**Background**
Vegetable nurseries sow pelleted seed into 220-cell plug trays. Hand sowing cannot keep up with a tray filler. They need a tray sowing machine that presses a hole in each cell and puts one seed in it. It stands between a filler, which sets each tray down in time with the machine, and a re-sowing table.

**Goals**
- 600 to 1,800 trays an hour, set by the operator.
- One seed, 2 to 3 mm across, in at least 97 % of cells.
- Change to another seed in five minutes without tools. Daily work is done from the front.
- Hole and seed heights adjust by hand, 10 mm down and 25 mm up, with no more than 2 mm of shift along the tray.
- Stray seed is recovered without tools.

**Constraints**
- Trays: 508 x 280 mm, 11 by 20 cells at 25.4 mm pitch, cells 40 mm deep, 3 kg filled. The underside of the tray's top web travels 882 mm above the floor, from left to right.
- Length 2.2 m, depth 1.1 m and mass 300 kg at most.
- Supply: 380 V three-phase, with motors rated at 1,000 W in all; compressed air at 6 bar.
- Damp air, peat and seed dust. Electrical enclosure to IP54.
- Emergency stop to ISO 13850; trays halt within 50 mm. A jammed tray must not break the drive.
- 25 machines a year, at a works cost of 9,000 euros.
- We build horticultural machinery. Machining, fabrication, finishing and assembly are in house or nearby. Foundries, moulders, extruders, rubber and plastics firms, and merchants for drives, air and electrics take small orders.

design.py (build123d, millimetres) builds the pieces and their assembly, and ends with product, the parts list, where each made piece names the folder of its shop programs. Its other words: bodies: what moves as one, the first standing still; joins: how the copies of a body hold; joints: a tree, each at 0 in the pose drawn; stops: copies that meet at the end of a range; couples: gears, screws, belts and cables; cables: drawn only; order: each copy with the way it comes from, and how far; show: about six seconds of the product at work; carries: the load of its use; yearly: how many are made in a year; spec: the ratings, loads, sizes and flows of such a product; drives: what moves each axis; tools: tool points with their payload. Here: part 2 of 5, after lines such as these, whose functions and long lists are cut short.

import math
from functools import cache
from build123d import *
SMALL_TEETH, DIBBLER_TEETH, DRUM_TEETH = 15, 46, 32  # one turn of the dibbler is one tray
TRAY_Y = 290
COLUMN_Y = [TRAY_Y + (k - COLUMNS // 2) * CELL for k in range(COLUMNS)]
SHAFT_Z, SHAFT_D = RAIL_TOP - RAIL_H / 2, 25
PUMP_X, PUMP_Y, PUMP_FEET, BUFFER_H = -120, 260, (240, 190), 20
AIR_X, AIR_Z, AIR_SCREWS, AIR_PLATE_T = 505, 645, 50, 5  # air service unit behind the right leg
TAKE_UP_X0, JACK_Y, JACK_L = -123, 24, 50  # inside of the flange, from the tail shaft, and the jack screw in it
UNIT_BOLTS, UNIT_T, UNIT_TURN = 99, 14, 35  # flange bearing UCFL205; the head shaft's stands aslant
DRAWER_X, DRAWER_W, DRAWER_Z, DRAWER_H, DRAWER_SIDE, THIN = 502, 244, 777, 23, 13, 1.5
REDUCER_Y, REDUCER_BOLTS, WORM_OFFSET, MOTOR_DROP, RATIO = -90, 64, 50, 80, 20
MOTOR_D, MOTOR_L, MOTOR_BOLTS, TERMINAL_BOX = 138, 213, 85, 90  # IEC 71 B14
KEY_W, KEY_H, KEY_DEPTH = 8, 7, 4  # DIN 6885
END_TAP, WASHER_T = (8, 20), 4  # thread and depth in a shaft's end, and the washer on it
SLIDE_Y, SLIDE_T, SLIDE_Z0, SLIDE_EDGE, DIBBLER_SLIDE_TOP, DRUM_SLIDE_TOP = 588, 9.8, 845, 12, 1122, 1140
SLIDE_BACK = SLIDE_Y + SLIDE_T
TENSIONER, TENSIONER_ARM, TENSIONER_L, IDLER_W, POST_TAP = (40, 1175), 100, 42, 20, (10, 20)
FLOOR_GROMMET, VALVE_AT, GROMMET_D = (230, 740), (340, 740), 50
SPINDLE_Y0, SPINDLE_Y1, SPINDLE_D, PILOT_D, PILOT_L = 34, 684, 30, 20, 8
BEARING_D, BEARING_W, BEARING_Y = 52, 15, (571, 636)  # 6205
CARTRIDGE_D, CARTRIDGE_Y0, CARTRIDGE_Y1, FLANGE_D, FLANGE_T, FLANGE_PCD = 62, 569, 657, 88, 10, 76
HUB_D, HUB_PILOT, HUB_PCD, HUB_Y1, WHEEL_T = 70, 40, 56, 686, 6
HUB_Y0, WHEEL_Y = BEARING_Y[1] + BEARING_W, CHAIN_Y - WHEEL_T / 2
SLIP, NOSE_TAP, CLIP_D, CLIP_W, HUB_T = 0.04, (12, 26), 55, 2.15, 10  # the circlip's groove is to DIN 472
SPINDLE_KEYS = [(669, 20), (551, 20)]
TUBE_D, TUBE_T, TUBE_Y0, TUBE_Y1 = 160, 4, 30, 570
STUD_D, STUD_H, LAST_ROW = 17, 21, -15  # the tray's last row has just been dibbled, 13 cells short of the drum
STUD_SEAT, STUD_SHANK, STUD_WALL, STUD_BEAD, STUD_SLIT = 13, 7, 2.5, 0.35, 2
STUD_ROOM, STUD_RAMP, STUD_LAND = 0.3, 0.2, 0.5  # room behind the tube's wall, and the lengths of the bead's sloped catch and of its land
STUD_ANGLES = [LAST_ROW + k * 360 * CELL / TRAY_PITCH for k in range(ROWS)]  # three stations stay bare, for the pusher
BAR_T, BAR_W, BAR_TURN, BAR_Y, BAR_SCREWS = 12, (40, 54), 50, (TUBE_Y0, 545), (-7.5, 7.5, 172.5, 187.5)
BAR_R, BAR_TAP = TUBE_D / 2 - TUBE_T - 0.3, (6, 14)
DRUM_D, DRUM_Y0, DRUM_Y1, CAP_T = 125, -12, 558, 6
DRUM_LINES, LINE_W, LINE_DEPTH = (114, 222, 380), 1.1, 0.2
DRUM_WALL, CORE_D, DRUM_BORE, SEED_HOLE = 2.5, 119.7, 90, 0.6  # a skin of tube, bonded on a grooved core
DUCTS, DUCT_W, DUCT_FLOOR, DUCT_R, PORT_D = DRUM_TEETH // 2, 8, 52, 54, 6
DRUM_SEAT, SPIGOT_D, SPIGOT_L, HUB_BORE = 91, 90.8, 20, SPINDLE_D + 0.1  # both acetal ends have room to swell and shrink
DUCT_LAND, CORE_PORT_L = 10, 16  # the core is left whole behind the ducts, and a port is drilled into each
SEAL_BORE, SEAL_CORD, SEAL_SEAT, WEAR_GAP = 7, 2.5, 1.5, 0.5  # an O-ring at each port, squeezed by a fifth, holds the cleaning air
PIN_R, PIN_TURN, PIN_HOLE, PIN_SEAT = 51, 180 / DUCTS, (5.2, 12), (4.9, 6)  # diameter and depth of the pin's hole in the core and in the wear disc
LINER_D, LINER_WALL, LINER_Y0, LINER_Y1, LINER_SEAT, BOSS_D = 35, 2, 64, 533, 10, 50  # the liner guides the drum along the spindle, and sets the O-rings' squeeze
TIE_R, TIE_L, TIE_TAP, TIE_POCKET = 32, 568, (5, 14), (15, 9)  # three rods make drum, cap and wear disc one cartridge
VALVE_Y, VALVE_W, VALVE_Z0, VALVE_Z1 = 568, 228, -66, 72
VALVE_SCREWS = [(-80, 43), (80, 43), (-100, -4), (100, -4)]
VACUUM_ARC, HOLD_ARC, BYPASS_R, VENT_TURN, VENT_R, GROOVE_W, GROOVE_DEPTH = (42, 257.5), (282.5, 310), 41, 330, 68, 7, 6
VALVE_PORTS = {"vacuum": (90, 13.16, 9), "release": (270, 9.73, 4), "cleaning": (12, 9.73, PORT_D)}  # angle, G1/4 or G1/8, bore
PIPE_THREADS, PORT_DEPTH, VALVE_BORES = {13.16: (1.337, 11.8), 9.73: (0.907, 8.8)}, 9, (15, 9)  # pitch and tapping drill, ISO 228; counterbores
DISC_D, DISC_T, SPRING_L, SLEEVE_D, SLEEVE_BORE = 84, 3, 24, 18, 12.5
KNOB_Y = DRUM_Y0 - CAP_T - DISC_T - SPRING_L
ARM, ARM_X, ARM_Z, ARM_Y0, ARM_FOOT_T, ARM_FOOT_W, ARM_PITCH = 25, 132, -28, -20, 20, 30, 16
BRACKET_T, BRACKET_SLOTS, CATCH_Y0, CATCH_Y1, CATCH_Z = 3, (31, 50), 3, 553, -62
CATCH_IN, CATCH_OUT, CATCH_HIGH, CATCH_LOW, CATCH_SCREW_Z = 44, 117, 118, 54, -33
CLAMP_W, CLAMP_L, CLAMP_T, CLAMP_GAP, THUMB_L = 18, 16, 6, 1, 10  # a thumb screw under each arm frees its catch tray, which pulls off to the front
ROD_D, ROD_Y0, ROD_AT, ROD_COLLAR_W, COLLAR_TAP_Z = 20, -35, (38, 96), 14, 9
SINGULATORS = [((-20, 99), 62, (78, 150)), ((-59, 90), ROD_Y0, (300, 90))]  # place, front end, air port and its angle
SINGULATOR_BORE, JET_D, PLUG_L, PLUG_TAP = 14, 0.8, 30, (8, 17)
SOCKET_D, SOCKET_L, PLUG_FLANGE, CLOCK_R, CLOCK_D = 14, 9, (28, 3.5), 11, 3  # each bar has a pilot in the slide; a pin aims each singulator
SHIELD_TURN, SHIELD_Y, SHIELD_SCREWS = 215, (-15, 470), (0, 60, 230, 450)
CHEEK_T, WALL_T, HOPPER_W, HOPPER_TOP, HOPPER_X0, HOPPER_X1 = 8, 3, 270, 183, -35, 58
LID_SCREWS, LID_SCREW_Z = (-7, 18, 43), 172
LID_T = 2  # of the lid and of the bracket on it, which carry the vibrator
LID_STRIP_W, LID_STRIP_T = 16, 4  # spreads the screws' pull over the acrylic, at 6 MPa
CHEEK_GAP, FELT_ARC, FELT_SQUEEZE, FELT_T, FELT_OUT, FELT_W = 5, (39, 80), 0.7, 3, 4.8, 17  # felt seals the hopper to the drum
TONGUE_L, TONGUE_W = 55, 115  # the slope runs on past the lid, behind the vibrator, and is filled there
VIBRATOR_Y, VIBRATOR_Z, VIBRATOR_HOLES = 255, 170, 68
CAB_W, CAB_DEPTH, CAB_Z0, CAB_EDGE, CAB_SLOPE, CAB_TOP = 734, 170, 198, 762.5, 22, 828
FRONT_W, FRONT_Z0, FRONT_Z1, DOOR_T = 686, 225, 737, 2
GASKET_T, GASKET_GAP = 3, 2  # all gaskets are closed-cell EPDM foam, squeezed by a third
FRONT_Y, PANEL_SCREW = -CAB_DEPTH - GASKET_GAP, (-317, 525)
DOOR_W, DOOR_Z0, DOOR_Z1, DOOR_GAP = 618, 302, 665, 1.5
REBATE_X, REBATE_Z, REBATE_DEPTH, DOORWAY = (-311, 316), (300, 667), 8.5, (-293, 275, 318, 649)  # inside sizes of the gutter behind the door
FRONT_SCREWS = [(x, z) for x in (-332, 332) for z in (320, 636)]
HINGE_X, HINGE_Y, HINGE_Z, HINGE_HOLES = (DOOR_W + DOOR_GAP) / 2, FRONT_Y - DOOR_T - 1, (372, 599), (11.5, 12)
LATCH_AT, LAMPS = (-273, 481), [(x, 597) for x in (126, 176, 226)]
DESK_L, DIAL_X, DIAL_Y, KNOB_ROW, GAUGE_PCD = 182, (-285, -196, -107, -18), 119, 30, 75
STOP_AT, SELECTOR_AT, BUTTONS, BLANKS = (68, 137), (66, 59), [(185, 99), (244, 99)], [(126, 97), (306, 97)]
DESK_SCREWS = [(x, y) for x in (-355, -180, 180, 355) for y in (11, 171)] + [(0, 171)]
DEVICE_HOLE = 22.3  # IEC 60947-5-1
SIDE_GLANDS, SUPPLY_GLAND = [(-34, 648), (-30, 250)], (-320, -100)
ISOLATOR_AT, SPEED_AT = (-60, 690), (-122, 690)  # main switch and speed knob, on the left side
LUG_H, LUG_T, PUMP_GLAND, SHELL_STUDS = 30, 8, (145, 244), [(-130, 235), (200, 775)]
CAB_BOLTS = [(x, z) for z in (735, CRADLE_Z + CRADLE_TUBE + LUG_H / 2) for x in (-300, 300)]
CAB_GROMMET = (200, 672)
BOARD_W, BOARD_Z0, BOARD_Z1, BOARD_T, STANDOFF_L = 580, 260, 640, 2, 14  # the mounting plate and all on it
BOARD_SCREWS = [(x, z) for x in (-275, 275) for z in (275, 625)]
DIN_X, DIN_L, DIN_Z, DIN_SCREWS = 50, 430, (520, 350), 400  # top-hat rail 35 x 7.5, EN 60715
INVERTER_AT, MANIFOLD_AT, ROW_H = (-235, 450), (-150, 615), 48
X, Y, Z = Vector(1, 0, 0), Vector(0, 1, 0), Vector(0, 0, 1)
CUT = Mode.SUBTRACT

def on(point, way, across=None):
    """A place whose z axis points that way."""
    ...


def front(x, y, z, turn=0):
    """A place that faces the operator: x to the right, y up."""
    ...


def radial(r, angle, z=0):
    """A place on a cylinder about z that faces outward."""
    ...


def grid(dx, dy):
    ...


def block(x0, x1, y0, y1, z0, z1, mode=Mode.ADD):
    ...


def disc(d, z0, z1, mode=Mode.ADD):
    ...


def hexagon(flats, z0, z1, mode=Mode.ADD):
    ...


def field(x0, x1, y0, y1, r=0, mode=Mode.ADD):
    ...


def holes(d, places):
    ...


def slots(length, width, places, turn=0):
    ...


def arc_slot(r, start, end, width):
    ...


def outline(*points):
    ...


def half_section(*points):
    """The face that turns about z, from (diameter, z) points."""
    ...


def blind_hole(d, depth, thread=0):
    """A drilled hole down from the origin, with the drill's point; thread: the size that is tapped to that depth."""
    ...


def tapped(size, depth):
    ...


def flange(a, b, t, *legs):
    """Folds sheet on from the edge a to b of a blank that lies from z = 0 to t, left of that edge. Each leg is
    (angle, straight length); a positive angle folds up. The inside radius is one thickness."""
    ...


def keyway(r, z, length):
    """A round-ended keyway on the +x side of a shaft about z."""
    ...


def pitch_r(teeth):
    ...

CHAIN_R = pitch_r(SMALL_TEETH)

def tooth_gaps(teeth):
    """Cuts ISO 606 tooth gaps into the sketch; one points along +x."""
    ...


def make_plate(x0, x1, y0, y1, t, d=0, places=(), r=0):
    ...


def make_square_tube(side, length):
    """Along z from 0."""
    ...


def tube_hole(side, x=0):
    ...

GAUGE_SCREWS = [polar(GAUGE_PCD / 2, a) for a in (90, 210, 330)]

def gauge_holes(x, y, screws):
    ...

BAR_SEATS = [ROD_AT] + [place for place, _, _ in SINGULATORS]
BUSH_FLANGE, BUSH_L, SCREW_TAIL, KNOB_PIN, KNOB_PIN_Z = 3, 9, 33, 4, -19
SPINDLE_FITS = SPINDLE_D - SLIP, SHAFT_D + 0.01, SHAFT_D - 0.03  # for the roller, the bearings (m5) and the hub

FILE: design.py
def make_spindle():
    length, shoulder, hub = SPINDLE_Y1 - SPINDLE_Y0, BEARING_Y[0] - SPINDLE_Y0, HUB_Y0 - SPINDLE_Y0
    body, seat, end = SPINDLE_FITS
    with BuildPart() as spindle:
        revolve(half_section((0, 0), (PILOT_D - 2, 0), (PILOT_D - SLIP, 1), (PILOT_D - SLIP, PILOT_L), (body - 2, PILOT_L), (body, PILOT_L + 1), (body, shoulder), (seat, shoulder),
                             (seat, hub), (end, hub + 0.5), (end, length - 1), (end - 2, length), (0, length)), Axis.Z)
        for (y, long), d in zip(SPINDLE_KEYS, (SHAFT_D, SPINDLE_D)):
            keyway(d / 2, y - SPINDLE_Y0, long)
        with Locations(Rot(180, 0, 0)):
            tapped(*NOSE_TAP)
        with Locations((0, 0, length)):
            tapped(*END_TAP)
    return spindle.part


def make_bearing_housing():
    length, lip, seat, clip = (y - CARTRIDGE_Y0 for y in (CARTRIDGE_Y1, BEARING_Y[0], SLIDE_BACK, HUB_Y0))
    d, bore = CARTRIDGE_D - SLIP, BEARING_D - 0.02  # seat 52 N7
    with BuildPart() as housing:
        revolve(half_section((46, 0), (d - 2, 0), (d, 1), (d, seat), (FLANGE_D, seat), (FLANGE_D, seat + FLANGE_T), (d, seat + FLANGE_T), (d, length - 1), (d - 2, length),
                             (bore + 2, length), (bore, length - 1), (bore, clip + CLIP_W), (CLIP_D, clip + CLIP_W), (CLIP_D, clip), (bore, clip), (bore, lip), (46, lip)), Axis.Z)
        with PolarLocations(FLANGE_PCD / 2, 6):
            disc(6.6, seat, seat + FLANGE_T, CUT)
    return housing.part


def make_sleeve(d, bore, length):
    with BuildPart() as sleeve:
        disc(d, 0, length)
        disc(bore, 0, length, CUT)
        chamfer(sleeve.edges().filter_by(GeomType.CIRCLE), 0.4)
    return sleeve.part


def make_bearing_spacer():
    return make_sleeve(31.5, SHAFT_D + 0.2, BEARING_Y[1] - BEARING_Y[0] - BEARING_W)


def hub_keyway(bore, z0, z1):
    block(0, bore / 2 + 3.3, -KEY_W / 2, KEY_W / 2, z0, z1, CUT)


def make_wheel_hub():
    seat, length, pilot = WHEEL_Y - HUB_Y0, HUB_Y1 - HUB_Y0, HUB_PILOT - 0.1
    with BuildPart() as hub:
        revolve(half_section((SHAFT_D, 0.5), (SHAFT_D + 1, 0), (33, 0), (37, 2), (37, seat - HUB_T), (HUB_D, seat - HUB_T), (HUB_D, seat), (pilot, seat),
                             (pilot, length - 1), (pilot - 2, length), (SHAFT_D, length)), Axis.Z)
        hub_keyway(SHAFT_D, 0, length)
        with PolarLocations(HUB_PCD / 2, 3):
            disc(6, seat - HUB_T, seat, CUT)
    return hub.part


def make_end_washer():
    with BuildPart() as washer:
        disc(36, 0, WASHER_T)
        disc(9, 0, WASHER_T, CUT)
    return washer.part


def make_wheel(teeth):
    """The slots let the roller be timed to the pushers when the chain is fitted."""
    with BuildPart() as wheel:
        with BuildSketch():
            Circle(round(pitch_r(teeth) + 3))
            tooth_gaps(teeth)
            holes(HUB_PILOT + 0.2, [(0, 0)])
            for a in (0, 120, 240):
                arc_slot(HUB_PCD / 2, a - 15, a + 15, 6.6)
        extrude(amount=WHEEL_T)
    return wheel.part


def make_dibbler_wheel():
    return make_wheel(DIBBLER_TEETH)


def make_drum_wheel():
    return make_wheel(DRUM_TEETH)


# ================================================================ dibbler; z runs to the front from the tube's rear end
STUD_SEATS = [radial(TUBE_D / 2, a, TUBE_Y1 - y) for a in STUD_ANGLES for y in COLUMN_Y]
BAR_SCREW_SEATS = [radial(TUBE_D / 2, BAR_TURN + a, TUBE_Y1 - y - BAR_T / 2) for y in BAR_Y for a in BAR_SCREWS]


def make_dibbler_tube():
    with BuildPart() as tube:
        disc(TUBE_D, 0, TUBE_Y1 - TUBE_Y0)
        disc(TUBE_D - 2 * TUBE_T, 0, TUBE_Y1 - TUBE_Y0, CUT)
        with Locations(*STUD_SEATS):
            disc(STUD_SEAT, -2 * TUBE_T, 1, CUT)
        with Locations(*BAR_SCREW_SEATS):
            disc(6.6, -2 * TUBE_T, 1, CUT)
    return tube.part


def make_dibbler_stud():
    """A hollow cone; its shoulder sits on the tube, its shank is tight in the hole, and four beaded fingers snap in behind the wall."""
    r, seat, bead = STUD_D / 2, STUD_SEAT / 2 + 0.02, STUD_SEAT / 2 + STUD_BEAD
    core = r - STUD_WALL - 1
    catch = round(math.sqrt((TUBE_D / 2 - TUBE_T) ** 2 - seat ** 2) - TUBE_D / 2 - STUD_ROOM, 2)  # from where the curved wall lies deepest
    with BuildPart() as stud:
        with BuildSketch(Plane.XZ):
            with BuildLine():
                Polyline((core - 0.2, 9), (core, -STUD_SHANK), (seat - 0.4, -STUD_SHANK), (bead, catch - STUD_RAMP - STUD_LAND), (bead, catch - STUD_RAMP),
                         (seat, catch), (seat, 0), (r, 0), (r - 0.15, 7))
                RadiusArc((r - 0.15, 7), (1.5, STUD_H), -19)
                Polyline((1.5, STUD_H), (0, STUD_H), (0, STUD_H - STUD_WALL - 0.5), (0.6, STUD_H - STUD_WALL - 0.5))
                RadiusArc((0.6, STUD_H - STUD_WALL - 0.5), (core - 0.2, 9), 15)
            make_face()
        revolve(axis=Axis.Z)
        with PolarLocations(0, 2, angular_range=180):
            block(-r, r, -STUD_SLIT / 2, STUD_SLIT / 2, -STUD_SHANK, 0, CUT)
    return stud.part


def make_cross_bar(wide, bore):
    with BuildPart() as bar:
        with BuildSketch():
            Circle(BAR_R)
            Rectangle(TUBE_D, wide, mode=Mode.INTERSECT)
            holes(bore, [(0, 0)])
        extrude(amount=BAR_T)
        with Locations(*[radial(BAR_R, a, BAR_T / 2) for a in BAR_SCREWS]):
            tapped(*BAR_TAP)
    return bar.part


def make_front_cross_bar():
    return make_cross_bar(BAR_W[0], PILOT_D)


def make_rear_cross_bar():
    with BuildPart() as bar:
        add(make_cross_bar(BAR_W[1], SPINDLE_D))
        hub_keyway(SPINDLE_D, 0, BAR_T)
    return bar.part


# ================================================================ sowing head; z runs to the front
DUCT_AT = [polar(DUCT_R, k * 360 / DUCTS) for k in range(DUCTS)]
SEED_SEATS = [radial(DRUM_D / 2, k * 360 / DUCTS, DRUM_Y1 - y) for k in range(DUCTS) for y in COLUMN_Y]


TIE_AT = [polar(TIE_R, a) for a in (90, 210, 330)]
DUCT_L, WEAR_T, WEAR_SPIGOT = DRUM_Y1 - COLUMN_Y[0] + DUCT_W / 2, VALVE_Y - DRUM_Y1 - WEAR_GAP, VALVE_Y - DRUM_Y1 + SPIGOT_L
DUCT_START, SEAL_D = DUCT_LAND + DUCT_W / 2, SEAL_BORE + 2 * SEAL_CORD


def make_seed_drum():
    with BuildPart() as drum:
        disc(DRUM_D, 0, DRUM_Y1 - DRUM_Y0)
        for y in DRUM_LINES:
            add(make_ring(DRUM_D + 1, DRUM_D - 2 * LINE_DEPTH, DRUM_Y1 - y - LINE_W / 2, DRUM_Y1 - y + LINE_W / 2), mode=CUT)
        disc(DRUM_D - 2 * DRUM_WALL, 0, DRUM_Y1 - DRUM_Y0, CUT)
        with Locations(*SEED_SEATS):
            disc(SEED_HOLE, -2 * DRUM_WALL, 1, CUT)
    return drum.part


def make_drum_core():
    """A duct runs under each row of holes. It opens through its port in the rear face alone, so the cap has nothing to seal."""
    length = DRUM_Y1 - DRUM_Y0
    with BuildPart() as core:
        disc(CORE_D, 0, length)
        disc(DRUM_BORE, 0, length, CUT)
        with Locations((0, 0, 0), (0, 0, length)):
            Cylinder(DRUM_SEAT / 2, 2 * (SPIGOT_L + 2), mode=CUT)
        with BuildSketch(Plane((DUCT_FLOOR, 0, 0), x_dir=Z, z_dir=X), mode=Mode.PRIVATE) as floor:
            SlotCenterPoint(((DUCT_START + DUCT_L) / 2, 0), (DUCT_L, 0), DUCT_W)
        duct = extrude(floor.sketch, CORE_D / 2 - DUCT_FLOOR + 1, mode=Mode.PRIVATE)
        with PolarLocations(0, DUCTS):
            add(duct, mode=CUT)
        with Locations(*[on((x, y, 0), -Z) for x, y in DUCT_AT]):
            blind_hole(PORT_D, CORE_PORT_L)
        with Locations(on((*polar(PIN_R, PIN_TURN), 0), -Z)):
            blind_hole(*PIN_HOLE)
    return core.part


def make_port_seal():  # drawn at its free section
    with BuildPart() as seal:
        Torus((SEAL_BORE + SEAL_CORD) / 2, SEAL_CORD / 2)
    return seal.part


def make_drum_liner():
    return make_ring(LINER_D, LINER_D - 2 * LINER_WALL, 0, LINER_Y1 - LINER_Y0)


def make_wear_disc():
    """Runs on the valve plate at z = 0, and drives the drum by its pin. The cone in its bore finds the spindle."""
    seat, end, socket = VALVE_Y - LINER_Y1, VALVE_Y - LINER_Y1 + LINER_SEAT, LINER_D + 0.2
    with BuildPart() as wear:
        revolve(half_section((HUB_BORE, 6), (HUB_BORE + 6, 0), (DRUM_D, 0), (DRUM_D, WEAR_T), (SPIGOT_D, WEAR_T), (SPIGOT_D, WEAR_SPIGOT - 1), (SPIGOT_D - 2, WEAR_SPIGOT),
                             (BOSS_D, WEAR_SPIGOT), (BOSS_D, end), (socket + 2, end), (socket, end - 1), (socket, seat), (HUB_BORE, seat)), Axis.Z)
        hub_keyway(SPINDLE_D, 0, end)
        with Locations(*DUCT_AT):
            disc(PORT_D, 0, WEAR_T, CUT)
            disc(SEAL_D, WEAR_T - SEAL_SEAT, WEAR_T, CUT)
        with Locations(polar(PIN_R, PIN_TURN)):
            disc(PIN_SEAT[0], WEAR_T - PIN_SEAT[1], WEAR_T, CUT)
        with Locations(*[(x, y, WEAR_SPIGOT) for x, y in TIE_AT]):
            tapped(*TIE_TAP)
    return wear.part


def make_drum_cap():
    """Lies on the drum's end at z = 0; its boss reaches in to the spindle."""
    seat, end, socket = DRUM_Y0 - LINER_Y0, DRUM_Y0 - LINER_Y0 - LINER_SEAT, LINER_D + 0.2
    with BuildPart() as cap:
        revolve(half_section((HUB_BORE, CAP_T), (DRUM_D - 1, CAP_T), (DRUM_D, CAP_T - 0.5), (DRUM_D, 0), (SPIGOT_D, 0), (SPIGOT_D, 1 - SPIGOT_L), (SPIGOT_D - 2, -SPIGOT_L),
                             (BOSS_D, -SPIGOT_L), (BOSS_D, end), (socket + 2, end), (socket, end + 1), (socket, seat), (HUB_BORE + 1, seat), (HUB_BORE, seat + 1)), Axis.Z)
        with Locations(*TIE_AT):
            disc(5.5, -SPIGOT_L, CAP_T, CUT)
            disc(TIE_POCKET[0], CAP_T - TIE_POCKET[1], CAP_T, CUT)
    return cap.part


def make_pressure_disc():
    with BuildPart() as plate:
        with BuildSketch():
            Circle(DISC_D / 2)
            holes(18.4, [(0, 0)])
            for a in (15, 125, 250):
                arc_slot(31, a, a + 35, 4)
        extrude(amount=DISC_T)
    return plate.part


def make_knob_sleeve():  # the knob is drawn down on it, and so sets the spring
    with BuildPart() as sleeve:
        disc(SLEEVE_D, 0, SPINDLE_Y0 - KNOB_Y)
        chamfer(sleeve.edges().filter_by(GeomType.CIRCLE), 0.4)
        disc(SLEEVE_BORE, 0, SPINDLE_Y0 - KNOB_Y, CUT)
    return sleeve.part


SPRING_D, SPRING_WIRE, SPRING_COILS, SPRING_FREE = 28, 3.5, 3, 35  # 330 N on the valve face


def make_drum_spring():
    with BuildPart() as spring:
        disc(SPRING_D, 0, SPRING_L)
        disc(SPRING_D - 2 * SPRING_WIRE, 0, SPRING_L, CUT)
    return spring.part


def valve_grooves():
    """The middle lines of the vacuum's way, which steps inward round the release port, and of the vent."""
    arc = lambda r, start, end: Edge.make_circle(r, start_angle=start, end_angle=end)
    ray = lambda angle, r: Edge.make_line(polar(DUCT_R, angle), polar(r, angle))
    leave, rejoin = VACUUM_ARC[1], HOLD_ARC[0]
    return [arc(DUCT_R, *VACUUM_ARC), ray(leave, BYPASS_R), arc(BYPASS_R, leave, rejoin), ray(rejoin, BYPASS_R), arc(DUCT_R, *HOLD_ARC), ray(VENT_TURN, VENT_R)]


def make_valve_plate():
    """Lies on the slide at z = 0."""
    t = SLIDE_Y - VALVE_Y
    with BuildPart() as plate:
        with BuildSketch():
            field(-VALVE_W / 2, VALVE_W / 2, VALVE_Z0, VALVE_Z1, 3)
            holes(CARTRIDGE_D, [(0, 0)])
        extrude(amount=t)
        with Locations(*[(x, y, t) for x, y in VALVE_SCREWS]):
            CounterBoreHole(4.5, VALVE_BORES[0] / 2, VALVE_BORES[1])
        with BuildSketch(Plane.XY.offset(t)):
            for middle in valve_grooves():
                SlotArc(middle, GROOVE_W) if middle.geom_type == GeomType.CIRCLE else SlotCenterPoint(middle @ 0.5, middle @ 1, GROOVE_W)
        extrude(amount=-GROOVE_DEPTH, mode=CUT)
        for angle, thread, bore in VALVE_PORTS.values():
            with Locations(polar(DUCT_R, angle)):
                disc(bore, 0, t, CUT)
                disc(thread, 0, PORT_DEPTH, CUT)
                disc(PIPE_THREADS[thread][1], 0, PORT_DEPTH + 3, CUT)
    return plate.part


def make_support_arm():
    return make_square_tube(ARM, SLIDE_Y - ARM_FOOT_T - ARM_Y0)


def make_arm_foot():
    return make_plate(-ARM_FOOT_W / 2, ARM_FOOT_W / 2, -18, 18, ARM_FOOT_T, 8, [(0, -ARM_PITCH / 2), (0, ARM_PITCH / 2)])


def make_arm_bracket():
    """Slides on the arm; the slots lie toward the drum, on -x."""
    with BuildPart() as bracket:
        with BuildSketch():
            field(-60, 24, -21, 21, 3)
            tube_hole(ARM)
            slots(24, 5.5, [(-x, 0) for x in BRACKET_SLOTS], 90)
        extrude(amount=BRACKET_T)
    return bracket.part


def make_tray_clamp():
    return make_plate(-CLAMP_W / 2, CLAMP_W / 2, -CLAMP_L / 2, CLAMP_L / 2, CLAMP_T, 4, [(0, 0)], 1)


def make_catch_tray(high, hand):
    """Beside the drum, whose axis is x = 0; the floor lies from z = 0 up. hand: 1 on the right."""
    t, y0, y1, x0, x1 = THIN, CATCH_Y0 + 2 * THIN, CATCH_Y1 - 2 * THIN, CATCH_IN, CATCH_OUT - 2 * THIN
    with BuildPart() as tray:
        block(x0, x1, y0, y1, 0, t)
        flange((x1, y0), (x1, y1), t, (90, high - 2 * t), *([(60, 20)] if hand < 0 else []))
        flange((x0, y1), (x0, y0), t, (40, 8))
        flange((x0, y0), (x1, y0), t, (90, high - 3 * t))
        flange((x1, y1), (x0, y1), t, (90, high - 3 * t))
        with BuildSketch(Plane.XZ.offset(5)):  # the end walls clear the drum
            add(outline((x0 - 1, 5), (x0, 5), (68, 33), (68, high - 28), (x1 - 12, high), (x0 - 1, high)) if hand < 0 else
                outline((x0 - 1, 5), (x0, 5), (68, 33), (68, high), (x0 - 1, high)))
            with Locations(*[(ARM_X - x, CATCH_SCREW_Z - CATCH_Z) for x in BRACKET_SLOTS]):
                Circle(3.2)
        extrude(amount=-(y0 + 5), mode=CUT)
        split(bisect_by=Plane.XZ.offset(-(y0 + y1) / 2), keep=Keep.TOP)
        mirror(about=Plane.XZ.offset(-(y0 + y1) / 2))
        if hand < 0:
            mirror(about=Plane.YZ, mode=Mode.REPLACE)
    return tray.part


def make_left_catch_tray():
    return make_catch_tray(CATCH_HIGH, -1)


def make_right_catch_tray():
    return make_catch_tray(CATCH_LOW, 1)


def make_hopper_rod():
    length, pilot = SLIDE_Y - ROD_Y0, SOCKET_D - SLIP
    with BuildPart() as rod:
        revolve(half_section((0, -SOCKET_L), (pilot - 1, -SOCKET_L), (pilot, 0.5 - SOCKET_L), (pilot, 0), (ROD_D, 0), (ROD_D, length - 1), (ROD_D - 2, length), (0, length)), Axis.Z)
        with Locations(on((0, 0, -SOCKET_L), -Z)):
            tapped(*END_TAP)
    return rod.part


def singulator_seats(bar):
    """A jet over each column of seed holes, aimed at the drum; the air port; the shield's screws."""
    (x, z), _, (port, turn) = bar
    seats = lambda angle, places: [radial(ROD_D / 2, angle, SLIDE_Y - y) for y in places]
    return seats(math.degrees(math.atan2(-z, -x)), COLUMN_Y), seats(turn, [port])[0], seats(SHIELD_TURN, SHIELD_SCREWS)


def make_singulator(bar, shield=False):
    jets, port, screws = singulator_seats(bar)
    with BuildPart() as tube:
        disc(ROD_D, PLUG_FLANGE[1], SLIDE_Y - bar[1] - 4)
        disc(SINGULATOR_BORE, 0, SLIDE_Y - bar[1], CUT)
        with Locations(*jets):
            disc(JET_D, -5, 1, CUT)
        with Locations(port):
            disc(5, -5, 1, CUT)
        if shield:
            with Locations(*screws):
                disc(4, -5, 1, CUT)
    return tube.part


def make_first_singulator():
    return make_singulator(SINGULATORS[0])


def make_second_singulator():
    return make_singulator(SINGULATORS[1], shield=True)


def make_rear_plug():
    """Its flange lies on the slide at z = 0."""
    d, pilot, (wide, t) = SINGULATOR_BORE - 0.1, SOCKET_D - SLIP, PLUG_FLANGE
    with BuildPart() as plug:
        revolve(half_section((0, -PLUG_L), (d - 1, -PLUG_L), (d, 0.5 - PLUG_L), (d, -t), (wide, -t), (wide, 0), (pilot, 0), (pilot, SOCKET_L - 0.5), (pilot - 1, SOCKET_L), (0, SOCKET_L)), Axis.Z)
        with Locations((0, 0, SOCKET_L)):
            tapped(*PLUG_TAP)
        with Locations((0, CLOCK_R)):
            disc(CLOCK_D, -t, 0, CUT)
    return plug.part


def make_end_plug(nose=0):
    """Shuts the bar's front end."""
    d = SINGULATOR_BORE - 0.1
    tip = [(10, 4), (10, 3 + nose), (8, 4 + nose)] if nose else []
    with BuildPart() as plug:
        revolve(half_section((0, -8), (d - 1, -8), (d, -7.5), (d, 0), (ROD_D, 0), (ROD_D, 3), (ROD_D - 2, 4), *tip, (0, 4 + nose)), Axis.Z)
    return plug.part


def make_nose_plug():
    return make_end_plug(24)


def make_blast_shield():
    return make_plate(-32, 14, *SHIELD_Y, THIN, 4.5, [(0, y) for y in SHIELD_SCREWS], 2)


def make_hopper_cheek():
    """Slides on the rod. Its fork straddles the first singulator and passes that bar's air fitting, so the hopper pulls off to the front."""
    x0, top, fork, rod = HOPPER_X0 + 3, HOPPER_TOP - 2, Vector(BAR_SEATS[1]), Vector(ROD_AT)
    jaw = fork.X - 3
    with BuildPart() as cheek:
        with BuildSketch():
            add(outline((x0, top), (x0, 143), (jaw, 122), (jaw, 78), (-8, 60), (40, 42), (HOPPER_X1, 42), (HOPPER_X1, top)))
            holes(DRUM_D + 2 * CHEEK_GAP, [(0, 0)])
            holes(ROD_D + 0.3, [rod])
            SlotCenterPoint(fork + (fork - rod) / 4, fork, ROD_D + 0.3, mode=CUT)
            holes(4.5, [(x, LID_SCREW_Z) for x in LID_SCREWS])
        extrude(amount=CHEEK_T)
    return cheek.part


def make_cheek_felt():
    inner = DRUM_D / 2 - FELT_SQUEEZE
    with BuildPart() as felt:
        with BuildSketch():
            Circle(DRUM_D / 2 + CHEEK_GAP)
            Circle(inner, mode=CUT)
            add(outline((0, 0), *[polar(DRUM_D, a) for a in FELT_ARC]), mode=Mode.INTERSECT)
        extrude(amount=CHEEK_T)
    return felt.part


def make_lip_felt():
    return make_plate(-FELT_OUT, FELT_W - FELT_OUT, -HOPPER_W / 2, HOPPER_W / 2, FELT_T)


def make_lid_strip():
    return make_plate(LID_SCREWS[0] - 7, LID_SCREWS[-1] + 7, -LID_STRIP_W / 2, LID_STRIP_W / 2, LID_STRIP_T, 4, [(x, 0) for x in LID_SCREWS], 2)


# Where each wall starts, its heading and its width. The lip stands 2 off the drum, and its felt closes that gap. The slope meters
# seed through a throat of 10 onto the drum's rising side, where loose seed slides back
HOPPER_WALLS = {"Hopper wall": ((55, 80.5), 90, 98), "Hopper lip": ((45.6, 47.6), 73.5, 33.4), "Hopper slope": ((-22, 125), -49.5, 86)}


def make_hopper_wall(name="Hopper wall"):
    return make_plate(0, HOPPER_WALLS[name][2], -HOPPER_W / 2, HOPPER_W / 2, WALL_T)


def make_hopper_lip():
    return make_hopper_wall("Hopper lip")


def make_hopper_slope():
    with BuildPart() as slope:
        add(make_hopper_wall("Hopper slope"))
        block(-TONGUE_L, 0, HOPPER_W / 2 - TONGUE_W, HOPPER_W / 2, 0, WALL_T)
        fillet(slope.edges().filter_by(Axis.Z).filter_by_position(Axis.X, -TONGUE_L, 0).filter_by_position(Axis.Y, 0, HOPPER_W), 6)
    return slope.part


def make_hopper_lid():
    t, y, x0, x1 = LID_T, HOPPER_W / 2 + CHEEK_T - LID_T, HOPPER_X0 + 2 * LID_T, HOPPER_X1 + 2
    at = VIBRATOR_Y - TRAY_Y
    with BuildPart() as lid:
        with BuildSketch():
            field(x0, x1, -y, y)
            holes(4.5, [(HOPPER_X0 + 15, at + dy) for dy in (5, 65)])
        extrude(amount=t)
        flange((x0, -y), (x1, -y), t, (-90, 44))
        flange((x1, y), (x0, y), t, (-90, 44))
        flange((x0, at + 50), (x0, at - 30), t, (-90, 56))
        with BuildSketch(Plane.XZ):
            add(outline((10, -46), (x1 + 1, -46), (x1 + 1, -18)))
            with Locations(*[(x, LID_SCREW_Z - HOPPER_TOP) for x in LID_SCREWS]):
                Circle(2.25)
            with Locations((-14, -18), (-14, -32)):
                SlotOverall(28, 3)
        extrude(amount=y + 5, both=True, mode=CUT)
        with Locations(on((HOPPER_X0, at, VIBRATOR_Z - VIBRATOR_HOLES / 2 - HOPPER_TOP), X)):
            Cylinder(3.3, 4 * t, mode=CUT)
    return lid.part


def make_vibrator_bracket():
    """Stands on the lid; its upright face is x = 0."""
    t, high = LID_T, VIBRATOR_Z + VIBRATOR_HOLES / 2 - HOPPER_TOP - LID_T
    with BuildPart() as bracket:
        with BuildSketch():
            field(2 * t, 24, -12, 82)
            holes(4.5, [(15, 5), (15, 65)])
        extrude(amount=t)
        flange((2 * t, 82), (2 * t, -12), t, (90, high + 5))
        with Locations(*[on((0, y, high), X) for y in (0, 35, 70)]):
            Cylinder(3.3, 4 * t, mode=CUT)
    return bracket.part


def make_rod_collar():
    with BuildPart() as collar:
        add(make_sleeve(29.5, ROD_D + 0.1, ROD_COLLAR_W))
        with Locations(radial(15, 0, COLLAR_TAP_Z)):
            disc(4, -7, 1, CUT)
    return collar.part


# ================================================================ cabinet
DESK = Plane((0, -CAB_DEPTH, CAB_EDGE), x_dir=X, z_dir=(0, *polar(1, 90 + CAB_SLOPE))).location


def make_cabinet_shell():
    """Back, sides and bottom; it faces the operator."""
    t, x, y0, deep = THIN, CAB_W / 2 - 2 * THIN, CAB_Z0 + 2 * THIN, CAB_DEPTH - 3 * THIN
    with BuildPart() as shell:
        with BuildSketch():
            field(-x, x, y0, CAB_TOP)
            holes(9, CAB_BOLTS)
            holes(8.7, BOARD_SCREWS)
            holes(GROMMET_D, [CAB_GROMMET])
            holes(16.2, [PUMP_GLAND])
            holes(4, SHELL_STUDS)
        extrude(amount=t)
        flange((x, y0), (x, CAB_TOP), t, (90, deep))
        flange((-x, CAB_TOP), (-x, y0), t, (90, deep))
        flange((-x, y0), (x, y0), t, (90, deep))
        upright = front(0, 0, 0).inverse()
        with Locations(upright * DESK):
            block(-CAB_W, CAB_W, -20, DESK_L + 20, -t, 100, CUT)
            block(-CAB_W, CAB_W, -20, 4, -3 * t, 0, CUT)
        for (y, z), d in zip(SIDE_GLANDS, (16.2, 25.2)):
            with Locations(upright * on((CAB_W / 2, y, z), X)):
                Cylinder(d / 2, 4 * t, mode=CUT)
        with Locations(*[upright * on((-CAB_W / 2, y, z), X) for y, z in (ISOLATOR_AT, SPEED_AT)]):
            Cylinder(DEVICE_HOLE / 2, 4 * t, mode=CUT)
        with Locations(upright * Pos(*SUPPLY_GLAND, CAB_Z0)):
            Cylinder(10.1, 4 * t, mode=CUT)
    return shell.part


def front_opening(screws):
    """Through the frame and its gasket, with a lobe round each screw."""
    field(8 - FRONT_W / 2, FRONT_W / 2 - 8, FRONT_Z0 + 12, FRONT_Z1 - 12, 6, CUT)
    with Locations(*FRONT_SCREWS):
        RectangleRounded(22, 24, 5)
    holes(screws, FRONT_SCREWS)


def make_cabinet_frame():
    """The front rim, folded over as the deck under the desk."""
    t, x = THIN, CAB_W / 2
    setback = 2 * t * math.tan(math.radians(45 - CAB_SLOPE / 2))
    with BuildPart() as frame:
        with BuildSketch():
            field(-x, x, CAB_Z0, CAB_EDGE - setback)
            front_opening(8.7)
        extrude(amount=t)
        flange((x, CAB_EDGE - setback), (-x, CAB_EDGE - setback), t, (CAB_SLOPE - 90, DESK_L - setback))
        with BuildSketch(Plane(front(0, t - CAB_DEPTH, 0).inverse() * DESK)):
            field(25 - x, x - 25, 72, 162, 6)
            field(40, 100, 36, 80, 6)
            with Locations(*[(dx, KNOB_ROW) for dx in DIAL_X]):
                Circle(19)
            with Locations(*DESK_SCREWS):
                Circle(2.7)
        extrude(amount=-t, mode=CUT)
    return frame.part


def make_front_gasket():
    with BuildPart() as gasket:
        with BuildSketch():
            field(-FRONT_W / 2, FRONT_W / 2, FRONT_Z0, FRONT_Z1, 2)
            front_opening(6.6)
        extrude(amount=GASKET_T)
    return gasket.part


def make_desk_gasket():
    x = CAB_W / 2
    with BuildPart() as gasket:
        with BuildSketch():
            field(-x, x, 2, DESK_L, 2)
            field(22 - x, x - 22, 10, DESK_L - 18, 6, CUT)
            with Locations(*DESK_SCREWS):
                Circle(6)
            holes(4.5, DESK_SCREWS)
        extrude(amount=GASKET_T)
    return gasket.part

def make_control_desk():
    with BuildPart() as desk:
        with BuildSketch():
            field(-CAB_W / 2, CAB_W / 2, 1, DESK_L, 2)
            for x in DIAL_X:
                gauge_holes(x, DIAL_Y, 3.4)
            holes(30.5, [(x, KNOB_ROW) for x in DIAL_X])
            holes(DEVICE_HOLE, [STOP_AT, SELECTOR_AT, *BUTTONS, *BLANKS])
            holes(4.5, DESK_SCREWS)
        extrude(amount=THIN)
    return desk.part


HINGE_SCREWS = [(HINGE_X - HINGE_HOLES[0], z + s * HINGE_HOLES[1]) for z in HINGE_Z for s in (-1, 1)]


def door_outline(gap, mode):
    field(-DOOR_W / 2 - gap, DOOR_W / 2 + gap, DOOR_Z0 - gap, DOOR_Z1 + gap, 12 + gap, mode)
    for z in HINGE_Z:
        field(HINGE_X - 5, HINGE_X + 5, z - 20.5, z + 20.5, mode=CUT)


def make_cabinet_front():
    with BuildPart() as panel:
        with BuildSketch():
            field(-FRONT_W / 2, FRONT_W / 2, FRONT_Z0, FRONT_Z1, 2)
            door_outline(DOOR_GAP, CUT)
            holes(6.6, FRONT_SCREWS)
            holes(3, [PANEL_SCREW])
        extrude(amount=DOOR_T)
    return panel.part


def make_door_rebate():
    """A gutter that carries the door's seal and drains through the gap under the door. It is welded tight to the front, round the hinges and at its corners."""
    t, wall = THIN, (90, REBATE_DEPTH - THIN)
    x0, x1, z0, z1 = REBATE_X[0] + t, REBATE_X[1] - t, REBATE_Z[0] + t, REBATE_Z[1] - t
    with BuildPart() as rebate:
        with BuildSketch():
            field(x0, x1, z0, z1)
            field(*DOORWAY, 10, CUT)
        extrude(amount=t)
        corners = [(x0, z0), (x1, z0), (x1, z1), (x0, z1)]
        for a, b in zip(corners, corners[1:] + corners[:1]):
            flange(a, b, t, wall)
        for z in HINGE_Z:
            block(x1, x1 + 3 * t, z - 20.3, z + 20.3, REBATE_DEPTH - 0.1, REBATE_DEPTH + 2 * t, CUT)
    return rebate.part


def make_cabinet_door():
    with BuildPart() as door:
        with BuildSketch():
            door_outline(0, Mode.ADD)
            holes(DEVICE_HOLE, [LATCH_AT, *LAMPS])
            holes(4.5, HINGE_SCREWS)
        extrude(amount=DOOR_T)
    return door.part


DIN_SCREW_AT = [(DIN_X + s * DIN_SCREWS / 2, z) for z in DIN_Z for s in (-1, 1)]
INVERTER_SCREWS = [(INVERTER_AT[0] + 28 * s, INVERTER_AT[1] + 70 * s) for s in (-1, 1)]
MANIFOLD_SCREWS = [(MANIFOLD_AT[0] + 65 * s, MANIFOLD_AT[1]) for s in (-1, 1)]
EARTH_AT, CLIP_AT, LEAD_CLIP_AT = (-200, 290), (235, 594), (200, 400)
PLATE_NUTS = DIN_SCREW_AT + INVERTER_SCREWS + MANIFOLD_SCREWS + [EARTH_AT, CLIP_AT, LEAD_CLIP_AT]


def make_mounting_plate():
    with BuildPart() as plate:
        with BuildSketch():
            field(-BOARD_W / 2, BOARD_W / 2, BOARD_Z0, BOARD_Z1, 4)
            holes(6.6, BOARD_SCREWS)
            holes(5.4, PLATE_NUTS)
        extrude(amount=BOARD_T)
    return plate.part


# ================================================================ standard fasteners
FLATS = {3: 5.5, 4: 7, 5: 8, 6: 10, 8: 13, 10: 16, 12: 18, 16: 24}
KEYS = {3: 2.5, 4: 3, 5: 4, 6: 5, 8: 6, 10: 8}
# Screws in tapped holes of what turns or shakes go in with medium threadlocker; fittings and screws in air passages with thread sealant.
# The lid screws pass through acrylic, which threadlocker cracks: they have a nylon patch, and go in dry.
FASTENERS = {
    "Foot nut": "ISO4035 M16", "Bed bolt": "ISO4017 M10x16", "Long bed bolt": "ISO4017 M10x20", "Link bolt": "ISO4017 M6x10", "Hanger bolt": "ISO4017 M8x20",
    "Hanger nut": "ISO10511 M8", "Buffer screw": "ISO4762 M6x8", "Pump bolt": "ISO4017 M6x12", "Air unit screw": "ISO4762 M5x45",
    "Take up bolt": "ISO4017 M8x20", "Take up washer": "ISO7089 M8", "Take up nut": "ISO4032 M8", "Jack screw": f"ISO4017 M10x{JACK_L}", "Jack nut": "ISO4032 M10",
    "Bearing bolt": "ISO4017 M12x35", "Bearing washer": "ISO7089 M12", "Bearing nut": "ISO4032 M12", "Reducer bolt": "ISO4017 M8x16",
    "Shaft end bolt": "ISO4017 M8x20", "Key screw": "ISO4026 M6x6", "Shaft screw": "ISO4026 M6x10", "Ring screw": "ISO4026 M6x6",
    "Shaft collar screw": "ISO4026 M8x8", "Pusher screw": "ISO7380 M4x12", "Pusher nut": "ISO10511 M4", "Drawer screw": "ISO7380 M6x12",
    "Drawer stop": "ISO4762 M3x8", "Drawer stop nut": "ISO10511 M3", "Top screw": "ISO7380 M6x8", "Top nut": "CLINCH M6", "Tie washer": "ISO7089 M5", "Tie nut": "ISO10511 M5",
    "Housing bolt": "ISO4017 M10x20", "Housing nut": "ISO4032 M10", "Guide bolt": "ISO4017 M10x25", "Cover screw": "ISO7380 M6x8", "Guard screw": "ISO7380 M6x10",
    "Guard nut": "CLINCH M6", "Flange screw": "ISO4762 M6x16", "Height nut screw": "ISO4762 M8x45", "Stop bolt": "ISO4017 M8x16",
    "Wheel bolt": "ISO4017 M6x16", "Wheel washer": "ISO7089 M6", "Idler bolt": "ISO4017 M10x30", "Tensioner bolt": "ISO4017 M10x55", "Valve screw": "ISO4762 M4x35",
    "Cross bar screw": "ISO4762 M6x16", "Dibbler bolt": "ISO4017 M12x30",
    "Valve plate screw": "ISO4762 M8x20", "Arm screw": "ISO4762 M8x25", "Bar screw": "ISO4762 M8x20", "Tray screw": "ISO4762 M5x8", "Tray nut": "CLINCH M5",
    "Shield screw": "ISO4762 M4x6", "Lid screw": "ISO7045 M4x16", "Bracket screw": "ISO7045 M4x12", "Bracket nut": "ISO10511 M4",
    "Vibrator screw": "ISO7380 M6x12", "Collar screw": "ISO4026 M4x5", "Gauge screw": "ISO7045 M3x6", "Gauge nut": "ISO4032 M3", "Cabinet bolt": "ISO4017 M8x16", "Cabinet nut": "ISO4032 M8",
    "Desk screw": "ISO7045 M4x8", "Desk nut": "CLINCH M4", "Front screw": "ISO7380 M6x10", "Front nut": "CLINCH M6", "Hinge screw": "ISO7045 M4x6",
    "Panel screw": "ISO7045 M3x5", "Clip nut": "ISO4032 M4", "Plate standoff": "STANDOFF M6x14", "Plate screw": "ISO7380 M6x10", "Rail screw": "ISO7045 M4x6",
    "Manifold screw": "ISO4762 M4x30", "Plate nut": "CLINCH M4", "Shell stud": "STUD M4x8", "Earth nut": "ISO4032 M4"}


@cache
def make_fastener(name):
    kind, size = name.split(" M")
    d, length = (*map(int, size.split("x")), 0)[:2]
    with BuildPart() as part:
        if kind in ("ISO4017", "ISO4762", "ISO7380", "ISO7045", "ISO4026"):
            revolve(half_section((0, 0), (d, 0), (d, 0.1 * d - length), (0.8 * d, -length), (0, -length)), Axis.Z)
        if kind == "ISO4017":
            hexagon(FLATS[d], 0, {6: 4, 8: 5.3, 10: 6.4, 12: 7.5}[d])
        elif kind == "ISO4762":
            disc({3: 5.5, 4: 7, 5: 8.5, 6: 10, 8: 13}[d], 0, d)
            hexagon(KEYS[d], 0.45 * d, d, CUT)
        elif kind == "ISO7380":
            head = {4: 7.6, 6: 10.5}[d]
            revolve(half_section((0, 0), (head, 0), (head, 0.1 * d), (0.8 * head, 0.36 * d), (0.45 * head, 0.55 * d), (0, 0.55 * d)), Axis.Z)
            hexagon({4: 2.5, 6: 4}[d], 0.2 * d, d, CUT)
        elif kind == "ISO7045":
            head, high = {3: (5.6, 2.4), 4: (8, 3.1)}[d]
            revolve(half_section((0, 0), (head, 0), (head, 0.45 * high), (0.6 * head, high), (0, high)), Axis.Z)
            with PolarLocations(0, 2, angular_range=180):
                block(-0.5 * d, 0.5 * d, -0.4, 0.4, 0.4 * high, high, CUT)
        elif kind == "ISO4026":
            hexagon(d / 2, -0.4 * length, 0, CUT)
        elif kind in ("ISO4032", "ISO4035", "ISO10511"):
            hexagon(FLATS[d], 0, d / 2 if kind == "ISO4035" else {3: 2.4, 4: 3.2, 5: 4.7, 8: 6.8, 10: 8.4, 12: 10.8}[d])
            if kind == "ISO10511":
                disc(0.9 * FLATS[d], 0, {3: 4, 4: 5, 5: 6.2, 8: 9.2}[d])
        elif kind == "ISO7089":
            disc(2 * d, 0, {5: 1, 12: 2.5}.get(d, 1.6))
        elif kind == "CLINCH":
            body, high, shank = {4: (7.9, 2, 5.4), 5: (8.7, 2, 6.4), 6: (11, 4, 8.7)}[d]
            disc(body, 0, high)
            disc(shank, -0.9, 0)
        elif kind in ("STUD", "STANDOFF"):
            disc(d if kind == "STUD" else 8.7, 0, length)
        if kind in ("ISO4032", "ISO4035", "ISO10511", "ISO7089", "CLINCH", "STANDOFF"):
            disc(d + {5: 0.3, 12: 1}.get(d, 0.4) * (kind == "ISO7089"), -1, 20, CUT)
    return part.part


def make_ring(d, bore, z0, z1, flats=False):
    with BuildPart() as ring:
        hexagon(d, z0, z1) if flats else disc(d, z0, z1)
        disc(bore, z0, z1, CUT)
    return ring.part


def make_set_ring(d, z0, z1, thread, at, angles):
    """A ring on the shaft, with holes for its grub screws."""
    with BuildPart() as ring:
        add(make_ring(d, SHAFT_D, z0, z1))
        with Locations(*[radial(d / 2, a, at) for a in angles]):
            disc(thread, -d / 2, 1, CUT)
    return ring.part


def make_round(*points):
    with BuildPart() as part:
        revolve(half_section(*points), Axis.Z)
    return part.part


def make_key(length):
    with BuildPart() as key:
        with BuildSketch(Plane((0, 0, 0), x_dir=Z, z_dir=X)):
            SlotOverall(length, KEY_W)
        extrude(amount=KEY_H)
    return key.part


def make_circlip():
    with BuildPart() as clip:
        disc(54.9, 0, 2)
        disc(47, 0, 2, CUT)
        block(-4, 4, -30, 0, 0, 2, CUT)
    return clip.part


def make_thumb_screw():  # the knurl is left off
    return make_round((0, -THUMB_L), (3.2, -THUMB_L), (4, 0.4 - THUMB_L), (4, 0), (8, 0), (8, 6), (15, 6), (16, 6.5), (16, 9), (15, 9.5), (0, 9.5))


def make_weld_stud():
    return make_round((0, 0), (5.5, 0), (5.5, 1), (4, 1), (4, 10), (0, 10))


# ================================================================ bought drive parts
def make_reducer_case():
    """About the output shaft, as it faces the operator; the motor hangs under the worm."""
    rail = REDUCER_Y
    with BuildPart() as case:
        block(-60, 84, -60, 60, -30, 30)
        for x, y in ((-51, -53), (-51, 53), (75, -53), (75, 53)):
            with Locations((x, y)):
                block(-9, 9, -7, 7, -42.5, 42.5)
        for y in (-56.5, 56.5):
            block(-60, 84, y - 3.5, y + 3.5, -37, 37)
        block(-60, -54, -60, 60, -37, 37)
        block(78, 84, -60, 60, -37, 37)
        disc(104, -38, 38)
        with Locations(on((WORM_OFFSET, 0, 0), Y)):
            disc(68, -74, 60)
            disc(105, -MOTOR_DROP, 8 - MOTOR_DROP)
            with PolarLocations(MOTOR_BOLTS / 2, 4, 45):
                hexagon(10, 8 - MOTOR_DROP, 12 - MOTOR_DROP)
            disc(24, -MOTOR_DROP, 56, CUT)
        disc(78, rail + 12, -38)
        with BuildSketch(Plane.XY.offset(rail)):
            RectangleRounded(110, 110, 22)
            holes(8, grid(REDUCER_BOLTS, REDUCER_BOLTS))
        extrude(amount=12)
        with PolarLocations(46, 8, 22.5):
            disc(8, 38, 41)
        with Locations(on((WORM_OFFSET, 60, 0), Y)):
            disc(60, 0, 1.5)
            disc(50.2, 0, 1.5, CUT)
        with Locations(*[on((12 + x, 60, z), Y) for x, z in grid(116, 71)]):  # the machined feet
            block(-14, 14, -7, 7, -7, 1)
            disc(8.5, -7, 1, CUT)
        disc(78, -13, 13, CUT)
        disc(40.2, -50, 50, CUT)
        disc(60, rail, -47, CUT)
    return case.part


def make_reducer_face():
    with BuildPart() as face:
        with BuildSketch(Plane.XY.offset(38)):
            Circle(36)
            with PolarLocations(0, 8):
                add(outline((33, -10), (49, -3), (49, 3), (33, 10)))
            holes(62, [(0, 0)])
            holes(7, [polar(42.5, a) for a in range(45, 360, 90)])
            with PolarLocations(0, 4):
                add(outline((37, -5.5), (46, 0), (37, 5.5)), mode=CUT)
        extrude(amount=5.5)
    return face.part


def make_reducer_wheel():
    with BuildPart() as wheel:
        disc(40, -46, 46)
        disc(76, -12, 12)
        disc(SHAFT_D, -46, 46, CUT)
        hub_keyway(SHAFT_D, -46, 46)
    return wheel.part


def make_motor_housing():
    """Hangs from its flange at z = 0; the terminal box faces -y."""
    fins, end = -37, 55 - MOTOR_L
    with BuildPart() as housing:
        revolve(half_section((0, 0), (105, 0), (105, -11), (92, -13), (100, -24), (126, -32), (130, fins - 12), (121, fins - 12), (121, end), (0, end)), Axis.Z)
        with BuildSketch(Plane.XY.offset(fins)):
            with PolarLocations(MOTOR_D / 2 - 6, 30):
                Rectangle(12, 2.5)
        extrude(amount=end - fins)
        with Locations((0, 0, -76)):
            block(3 - TERMINAL_BOX / 2, TERMINAL_BOX / 2 - 3, -104, -50, -46, 46)
            with BuildSketch(Plane.XZ.offset(104), mode=Mode.PRIVATE) as lid:
                RectangleRounded(TERMINAL_BOX, TERMINAL_BOX + 8, 8)
        add(Solid.extrude(Pos(0, 0, -76) * lid.sketch.face(), (0, -8, 0)))
        for z in (-52, -100):  # ribs on the lid
            block(-26, 26, -113, -112, z - 1, z + 1)
        disc(14.2, end, 0, CUT)
        disc(61, -135, -45, CUT)
    return housing.part


def make_motor_cowl():
    with BuildPart() as cowl:
        disc(MOTOR_D, -MOTOR_L, 55 - MOTOR_L)
        fillet(cowl.edges().group_by(Axis.Z)[0], 10)
        disc(MOTOR_D - 12, 3 - MOTOR_L, 55 - MOTOR_L, CUT)
        with BuildSketch(Plane.XY.offset(-MOTOR_L)):
            with PolarLocations(34, 12):
                SlotOverall(36, 6)
        extrude(amount=3, mode=CUT)
    return cowl.part


def make_motor_rotor():
    with BuildPart() as rotor:
        disc(14, 12 - MOTOR_L, MOTOR_DROP + 50)
        disc(60, -130, -50)
        disc(23, MOTOR_DROP - 30, MOTOR_DROP + 30)  # the worm
        with PolarLocations(0, 7):
            block(0, 52, -1.5, 1.5, 16 - MOTOR_L, 40 - MOTOR_L)  # the fan
    return rotor.part


def make_bearing_unit():
    with BuildPart() as unit:
        with BuildSketch():
            Circle(34)
            with GridLocations(UNIT_BOLTS, 0, 2, 1):
                Circle(15.5)
            make_hull()
            holes(16, [(-UNIT_BOLTS / 2, 0), (UNIT_BOLTS / 2, 0)])
        extrude(amount=UNIT_T)
        revolve(half_section((0, UNIT_T), (64, UNIT_T), (62, 27), (50, 27), (50, 24), (0, 24)), Axis.Z)
        disc(33.8, 0, 27, CUT)
        disc(58, 0, 8, CUT)
    return unit.part


def make_sprocket(idler=False):
    r = CHAIN_R + 2.5
    with BuildPart() as sprocket:
        with BuildSketch():
            Circle(r)
            tooth_gaps(SMALL_TEETH)
        extrude(amount=3.6, both=True)
        if idler:
            disc(36, -4.5, 4.5)
            disc(16.1, -5, 5, CUT)
        else:
            disc(45, 0, 24.4)
            disc(SHAFT_D, -4, 25, CUT)
            hub_keyway(SHAFT_D, -4, 25)
            with Locations(radial(22.5, 0, 14), radial(22.5, 90, 14)):
                disc(6, -11, 1, CUT)
    return sprocket.part


def make_tensioner():
    with BuildPart() as arm:
        disc(35, 0, TENSIONER_L - 8)
        with BuildSketch(Plane.XY.offset(TENSIONER_L - 8)):
            with Locations((TENSIONER_ARM / 2, 0)):
                SlotCenterToCenter(TENSIONER_ARM, 24)
            holes(10, [(TENSIONER_ARM, 0)])
        extrude(amount=8)
        disc(10.5, 0, TENSIONER_L, CUT)
    return arm.part


def make_star_knob(d, high, thread, deep=0, stud=0):
    with BuildPart() as knob:
        disc(round(0.48 * d), 0, 0.6 * high)
        with BuildSketch(Plane.XY.offset(0.55 * high)) as grip:
            Circle(d / 2)
            holes(0.4 * d, [polar(0.64 * d, k * 360 / 7) for k in range(7)])
            fillet(grip.vertices(), 0.06 * d)
        extrude(amount=0.45 * high)
        disc(thread, -stud, 0) if stud else disc(thread, 0, deep, CUT)
    return knob.part


KNOB_DROP = BUSH_L + 0.2  # end play of the height screw


def make_height_knob():
    with BuildPart() as knob:
        add(make_star_knob(63, 42, 12, deep=25))
        with Locations(on((0, 0, -KNOB_PIN_Z - KNOB_DROP), X)):
            Cylinder(KNOB_PIN / 2, 40, mode=CUT)
    return knob.part


# ================================================================ bought air parts
def make_vacuum_pump():
    with BuildPart() as pump:
        with GridLocations(PUMP_FEET[0], 0, 2, 1):
            block(-18, 18, -110, 110, 0, 6)
            block(-18, 18, -50, 50, 0, 40)
        with Locations(*grid(*PUMP_FEET)):
            disc(6.6, 0, 6, CUT)
        with Locations(on((0, 0, 92), X)):
            disc(138, -225, -10)
            disc(110, -10, 30)
        block(20, 200, -76, 76, 20, 175)
        block(-160, -70, -45, 45, 150, 200)
        with Locations((150, 0)):
            disc(22, 175, 200)
    return pump.part


def make_air_unit():
    """Dump valve, regulator and filter in one; it lies on its plate at z = 0, and y points down."""
    with BuildPart() as unit:
        block(-65, 65, -20, 20, 0, 40)
        block(-100, -65, -17, 17, 5, 35)
        with Locations(on((48, 0, 20), Y)):
            disc(32, 20, 90)
            disc(26, -48, -20)
        with GridLocations(AIR_SCREWS, 0, 2, 1):
            disc(5.5, 0, 40, CUT)
    return unit.part


PORTS, PORT_Z = grid(17, 17), -53  # push-in ports under a regulator


def make_regulator():
    """Seats on the panel's back at z = 0."""
    with BuildPart() as regulator:
        revolve(half_section((0, -45), (36, -45), (36, 0), (30, 0), (30, 13), (27, 13), (25, 38), (22, 40), (0, 40)), Axis.Z)
        with Locations(*PORTS):
            disc(11, PORT_Z, -45)
    return regulator.part


def make_gauge():
    with BuildPart() as gauge:
        revolve(half_section((0, -44), (13, -44), (13, -26), (63, -26), (63, 0), (82, 0), (82, 1.5), (68, 1.5), (67, 9), (64, 11), (58, 11), (58, 6), (0, 6)), Axis.Z)
        with Locations(*GAUGE_SCREWS):
            disc(3.4, 0, 2, CUT)
    return gauge.part


def make_gauge_pointer():
    with BuildPart() as pointer:
        extrude(outline((-7, -1.3), (23, -0.3), (23, 0.3), (-7, 1.3)), 1)
        disc(5, 0, 1.5)
    return pointer.part


def make_gauge_dial():
    with BuildPart() as dial:
        disc(58, 6, 7)
        with PolarLocations(0, 11, -45, 297):
            block(22, 27, -0.3, 0.3, 6.7, 7, CUT)
    return dial.part


def make_fitting(thread, flats, tube, long, tail=6):
    with BuildPart() as fitting:
        disc(thread, -tail, 0)
        hexagon(flats, 0, 7)
        disc(flats - 1, 7, long)
        disc(tube, 2, long, CUT)
        disc(min(tube - 2, thread - 2.5), -tail, 2, CUT)
    return fitting.part


def make_elbow():
    with BuildPart() as elbow:
        disc(5, -3.5, 0)
        hexagon(9, 0, 5)
        disc(11, 5, 18)
        with Locations(on((0, 0, 12), X)):
            disc(10.6, 0, 20)
            disc(6, 4, 20, CUT)
        disc(2.5, -4, 12, CUT)
    return elbow.part


def make_gland(thread, flats, high, bore, tail=8):
    with BuildPart() as gland:
        disc(thread, -tail, 1)
        hexagon(flats, 0, 5)
        revolve(half_section((0, 5), (flats - 1, 5), (flats - 1, high - 6), (flats - 4, high - 2), ((bore or flats / 3) + 3, high), (0, high)), Axis.Z)
        if bore:
            disc(bore, -tail, high, CUT)
    return gland.part


def make_grommet(d, wall, lanes=()):
    """A closed membrane, pierced for each tube and cable; it keeps fingers and soil out."""
    with BuildPart() as grommet:
        add(make_round((0, 3), (d + 6, 3), (d + 6, 0), (d, 0), (d, -wall), (d + 3, -wall), (d, -wall - 3), (d - 6, -wall - 3), (d - 6, 0), (0, 0)))
        for x, z, across in lanes:
            with Locations((x, -z)):
                disc(across + 0.2, 0, 3, CUT)
    return grommet.part


def make_throttle():
    with BuildPart() as throttle:
        add(make_fitting(9.73, 13, 6, 30))
        with Locations(radial(4, 0, 14)):
            disc(8, 0, 9)
            disc(11, 9, 16)
    return throttle.part


def make_vibrator():
    with BuildPart() as vibrator:
        block(-43, 43, -18, 18, 0, 10)
        block(-20, 20, -18, 18, 0, 20)
        with Locations(on((0, 0, 33), Y)):
            disc(60, -18, 18)
            disc(48, -21, 21)
            disc(9.73, 13, 21, CUT)
        with GridLocations(VIBRATOR_HOLES, 0, 2, 1):
            disc(6, 0, 10, CUT)
    return vibrator.part


def make_release_valve():
    with BuildPart() as valve:
        block(-45, 45, -11, 11, 0, 30)
        block(45, 80, -11, 11, 2, 45)
        with GridLocations(32, 0, 3, 1):
            disc(12, 30, 45)
        with GridLocations(32, 0, 2, 1):
            disc(4.5, 0, 30, CUT)
    return valve.part
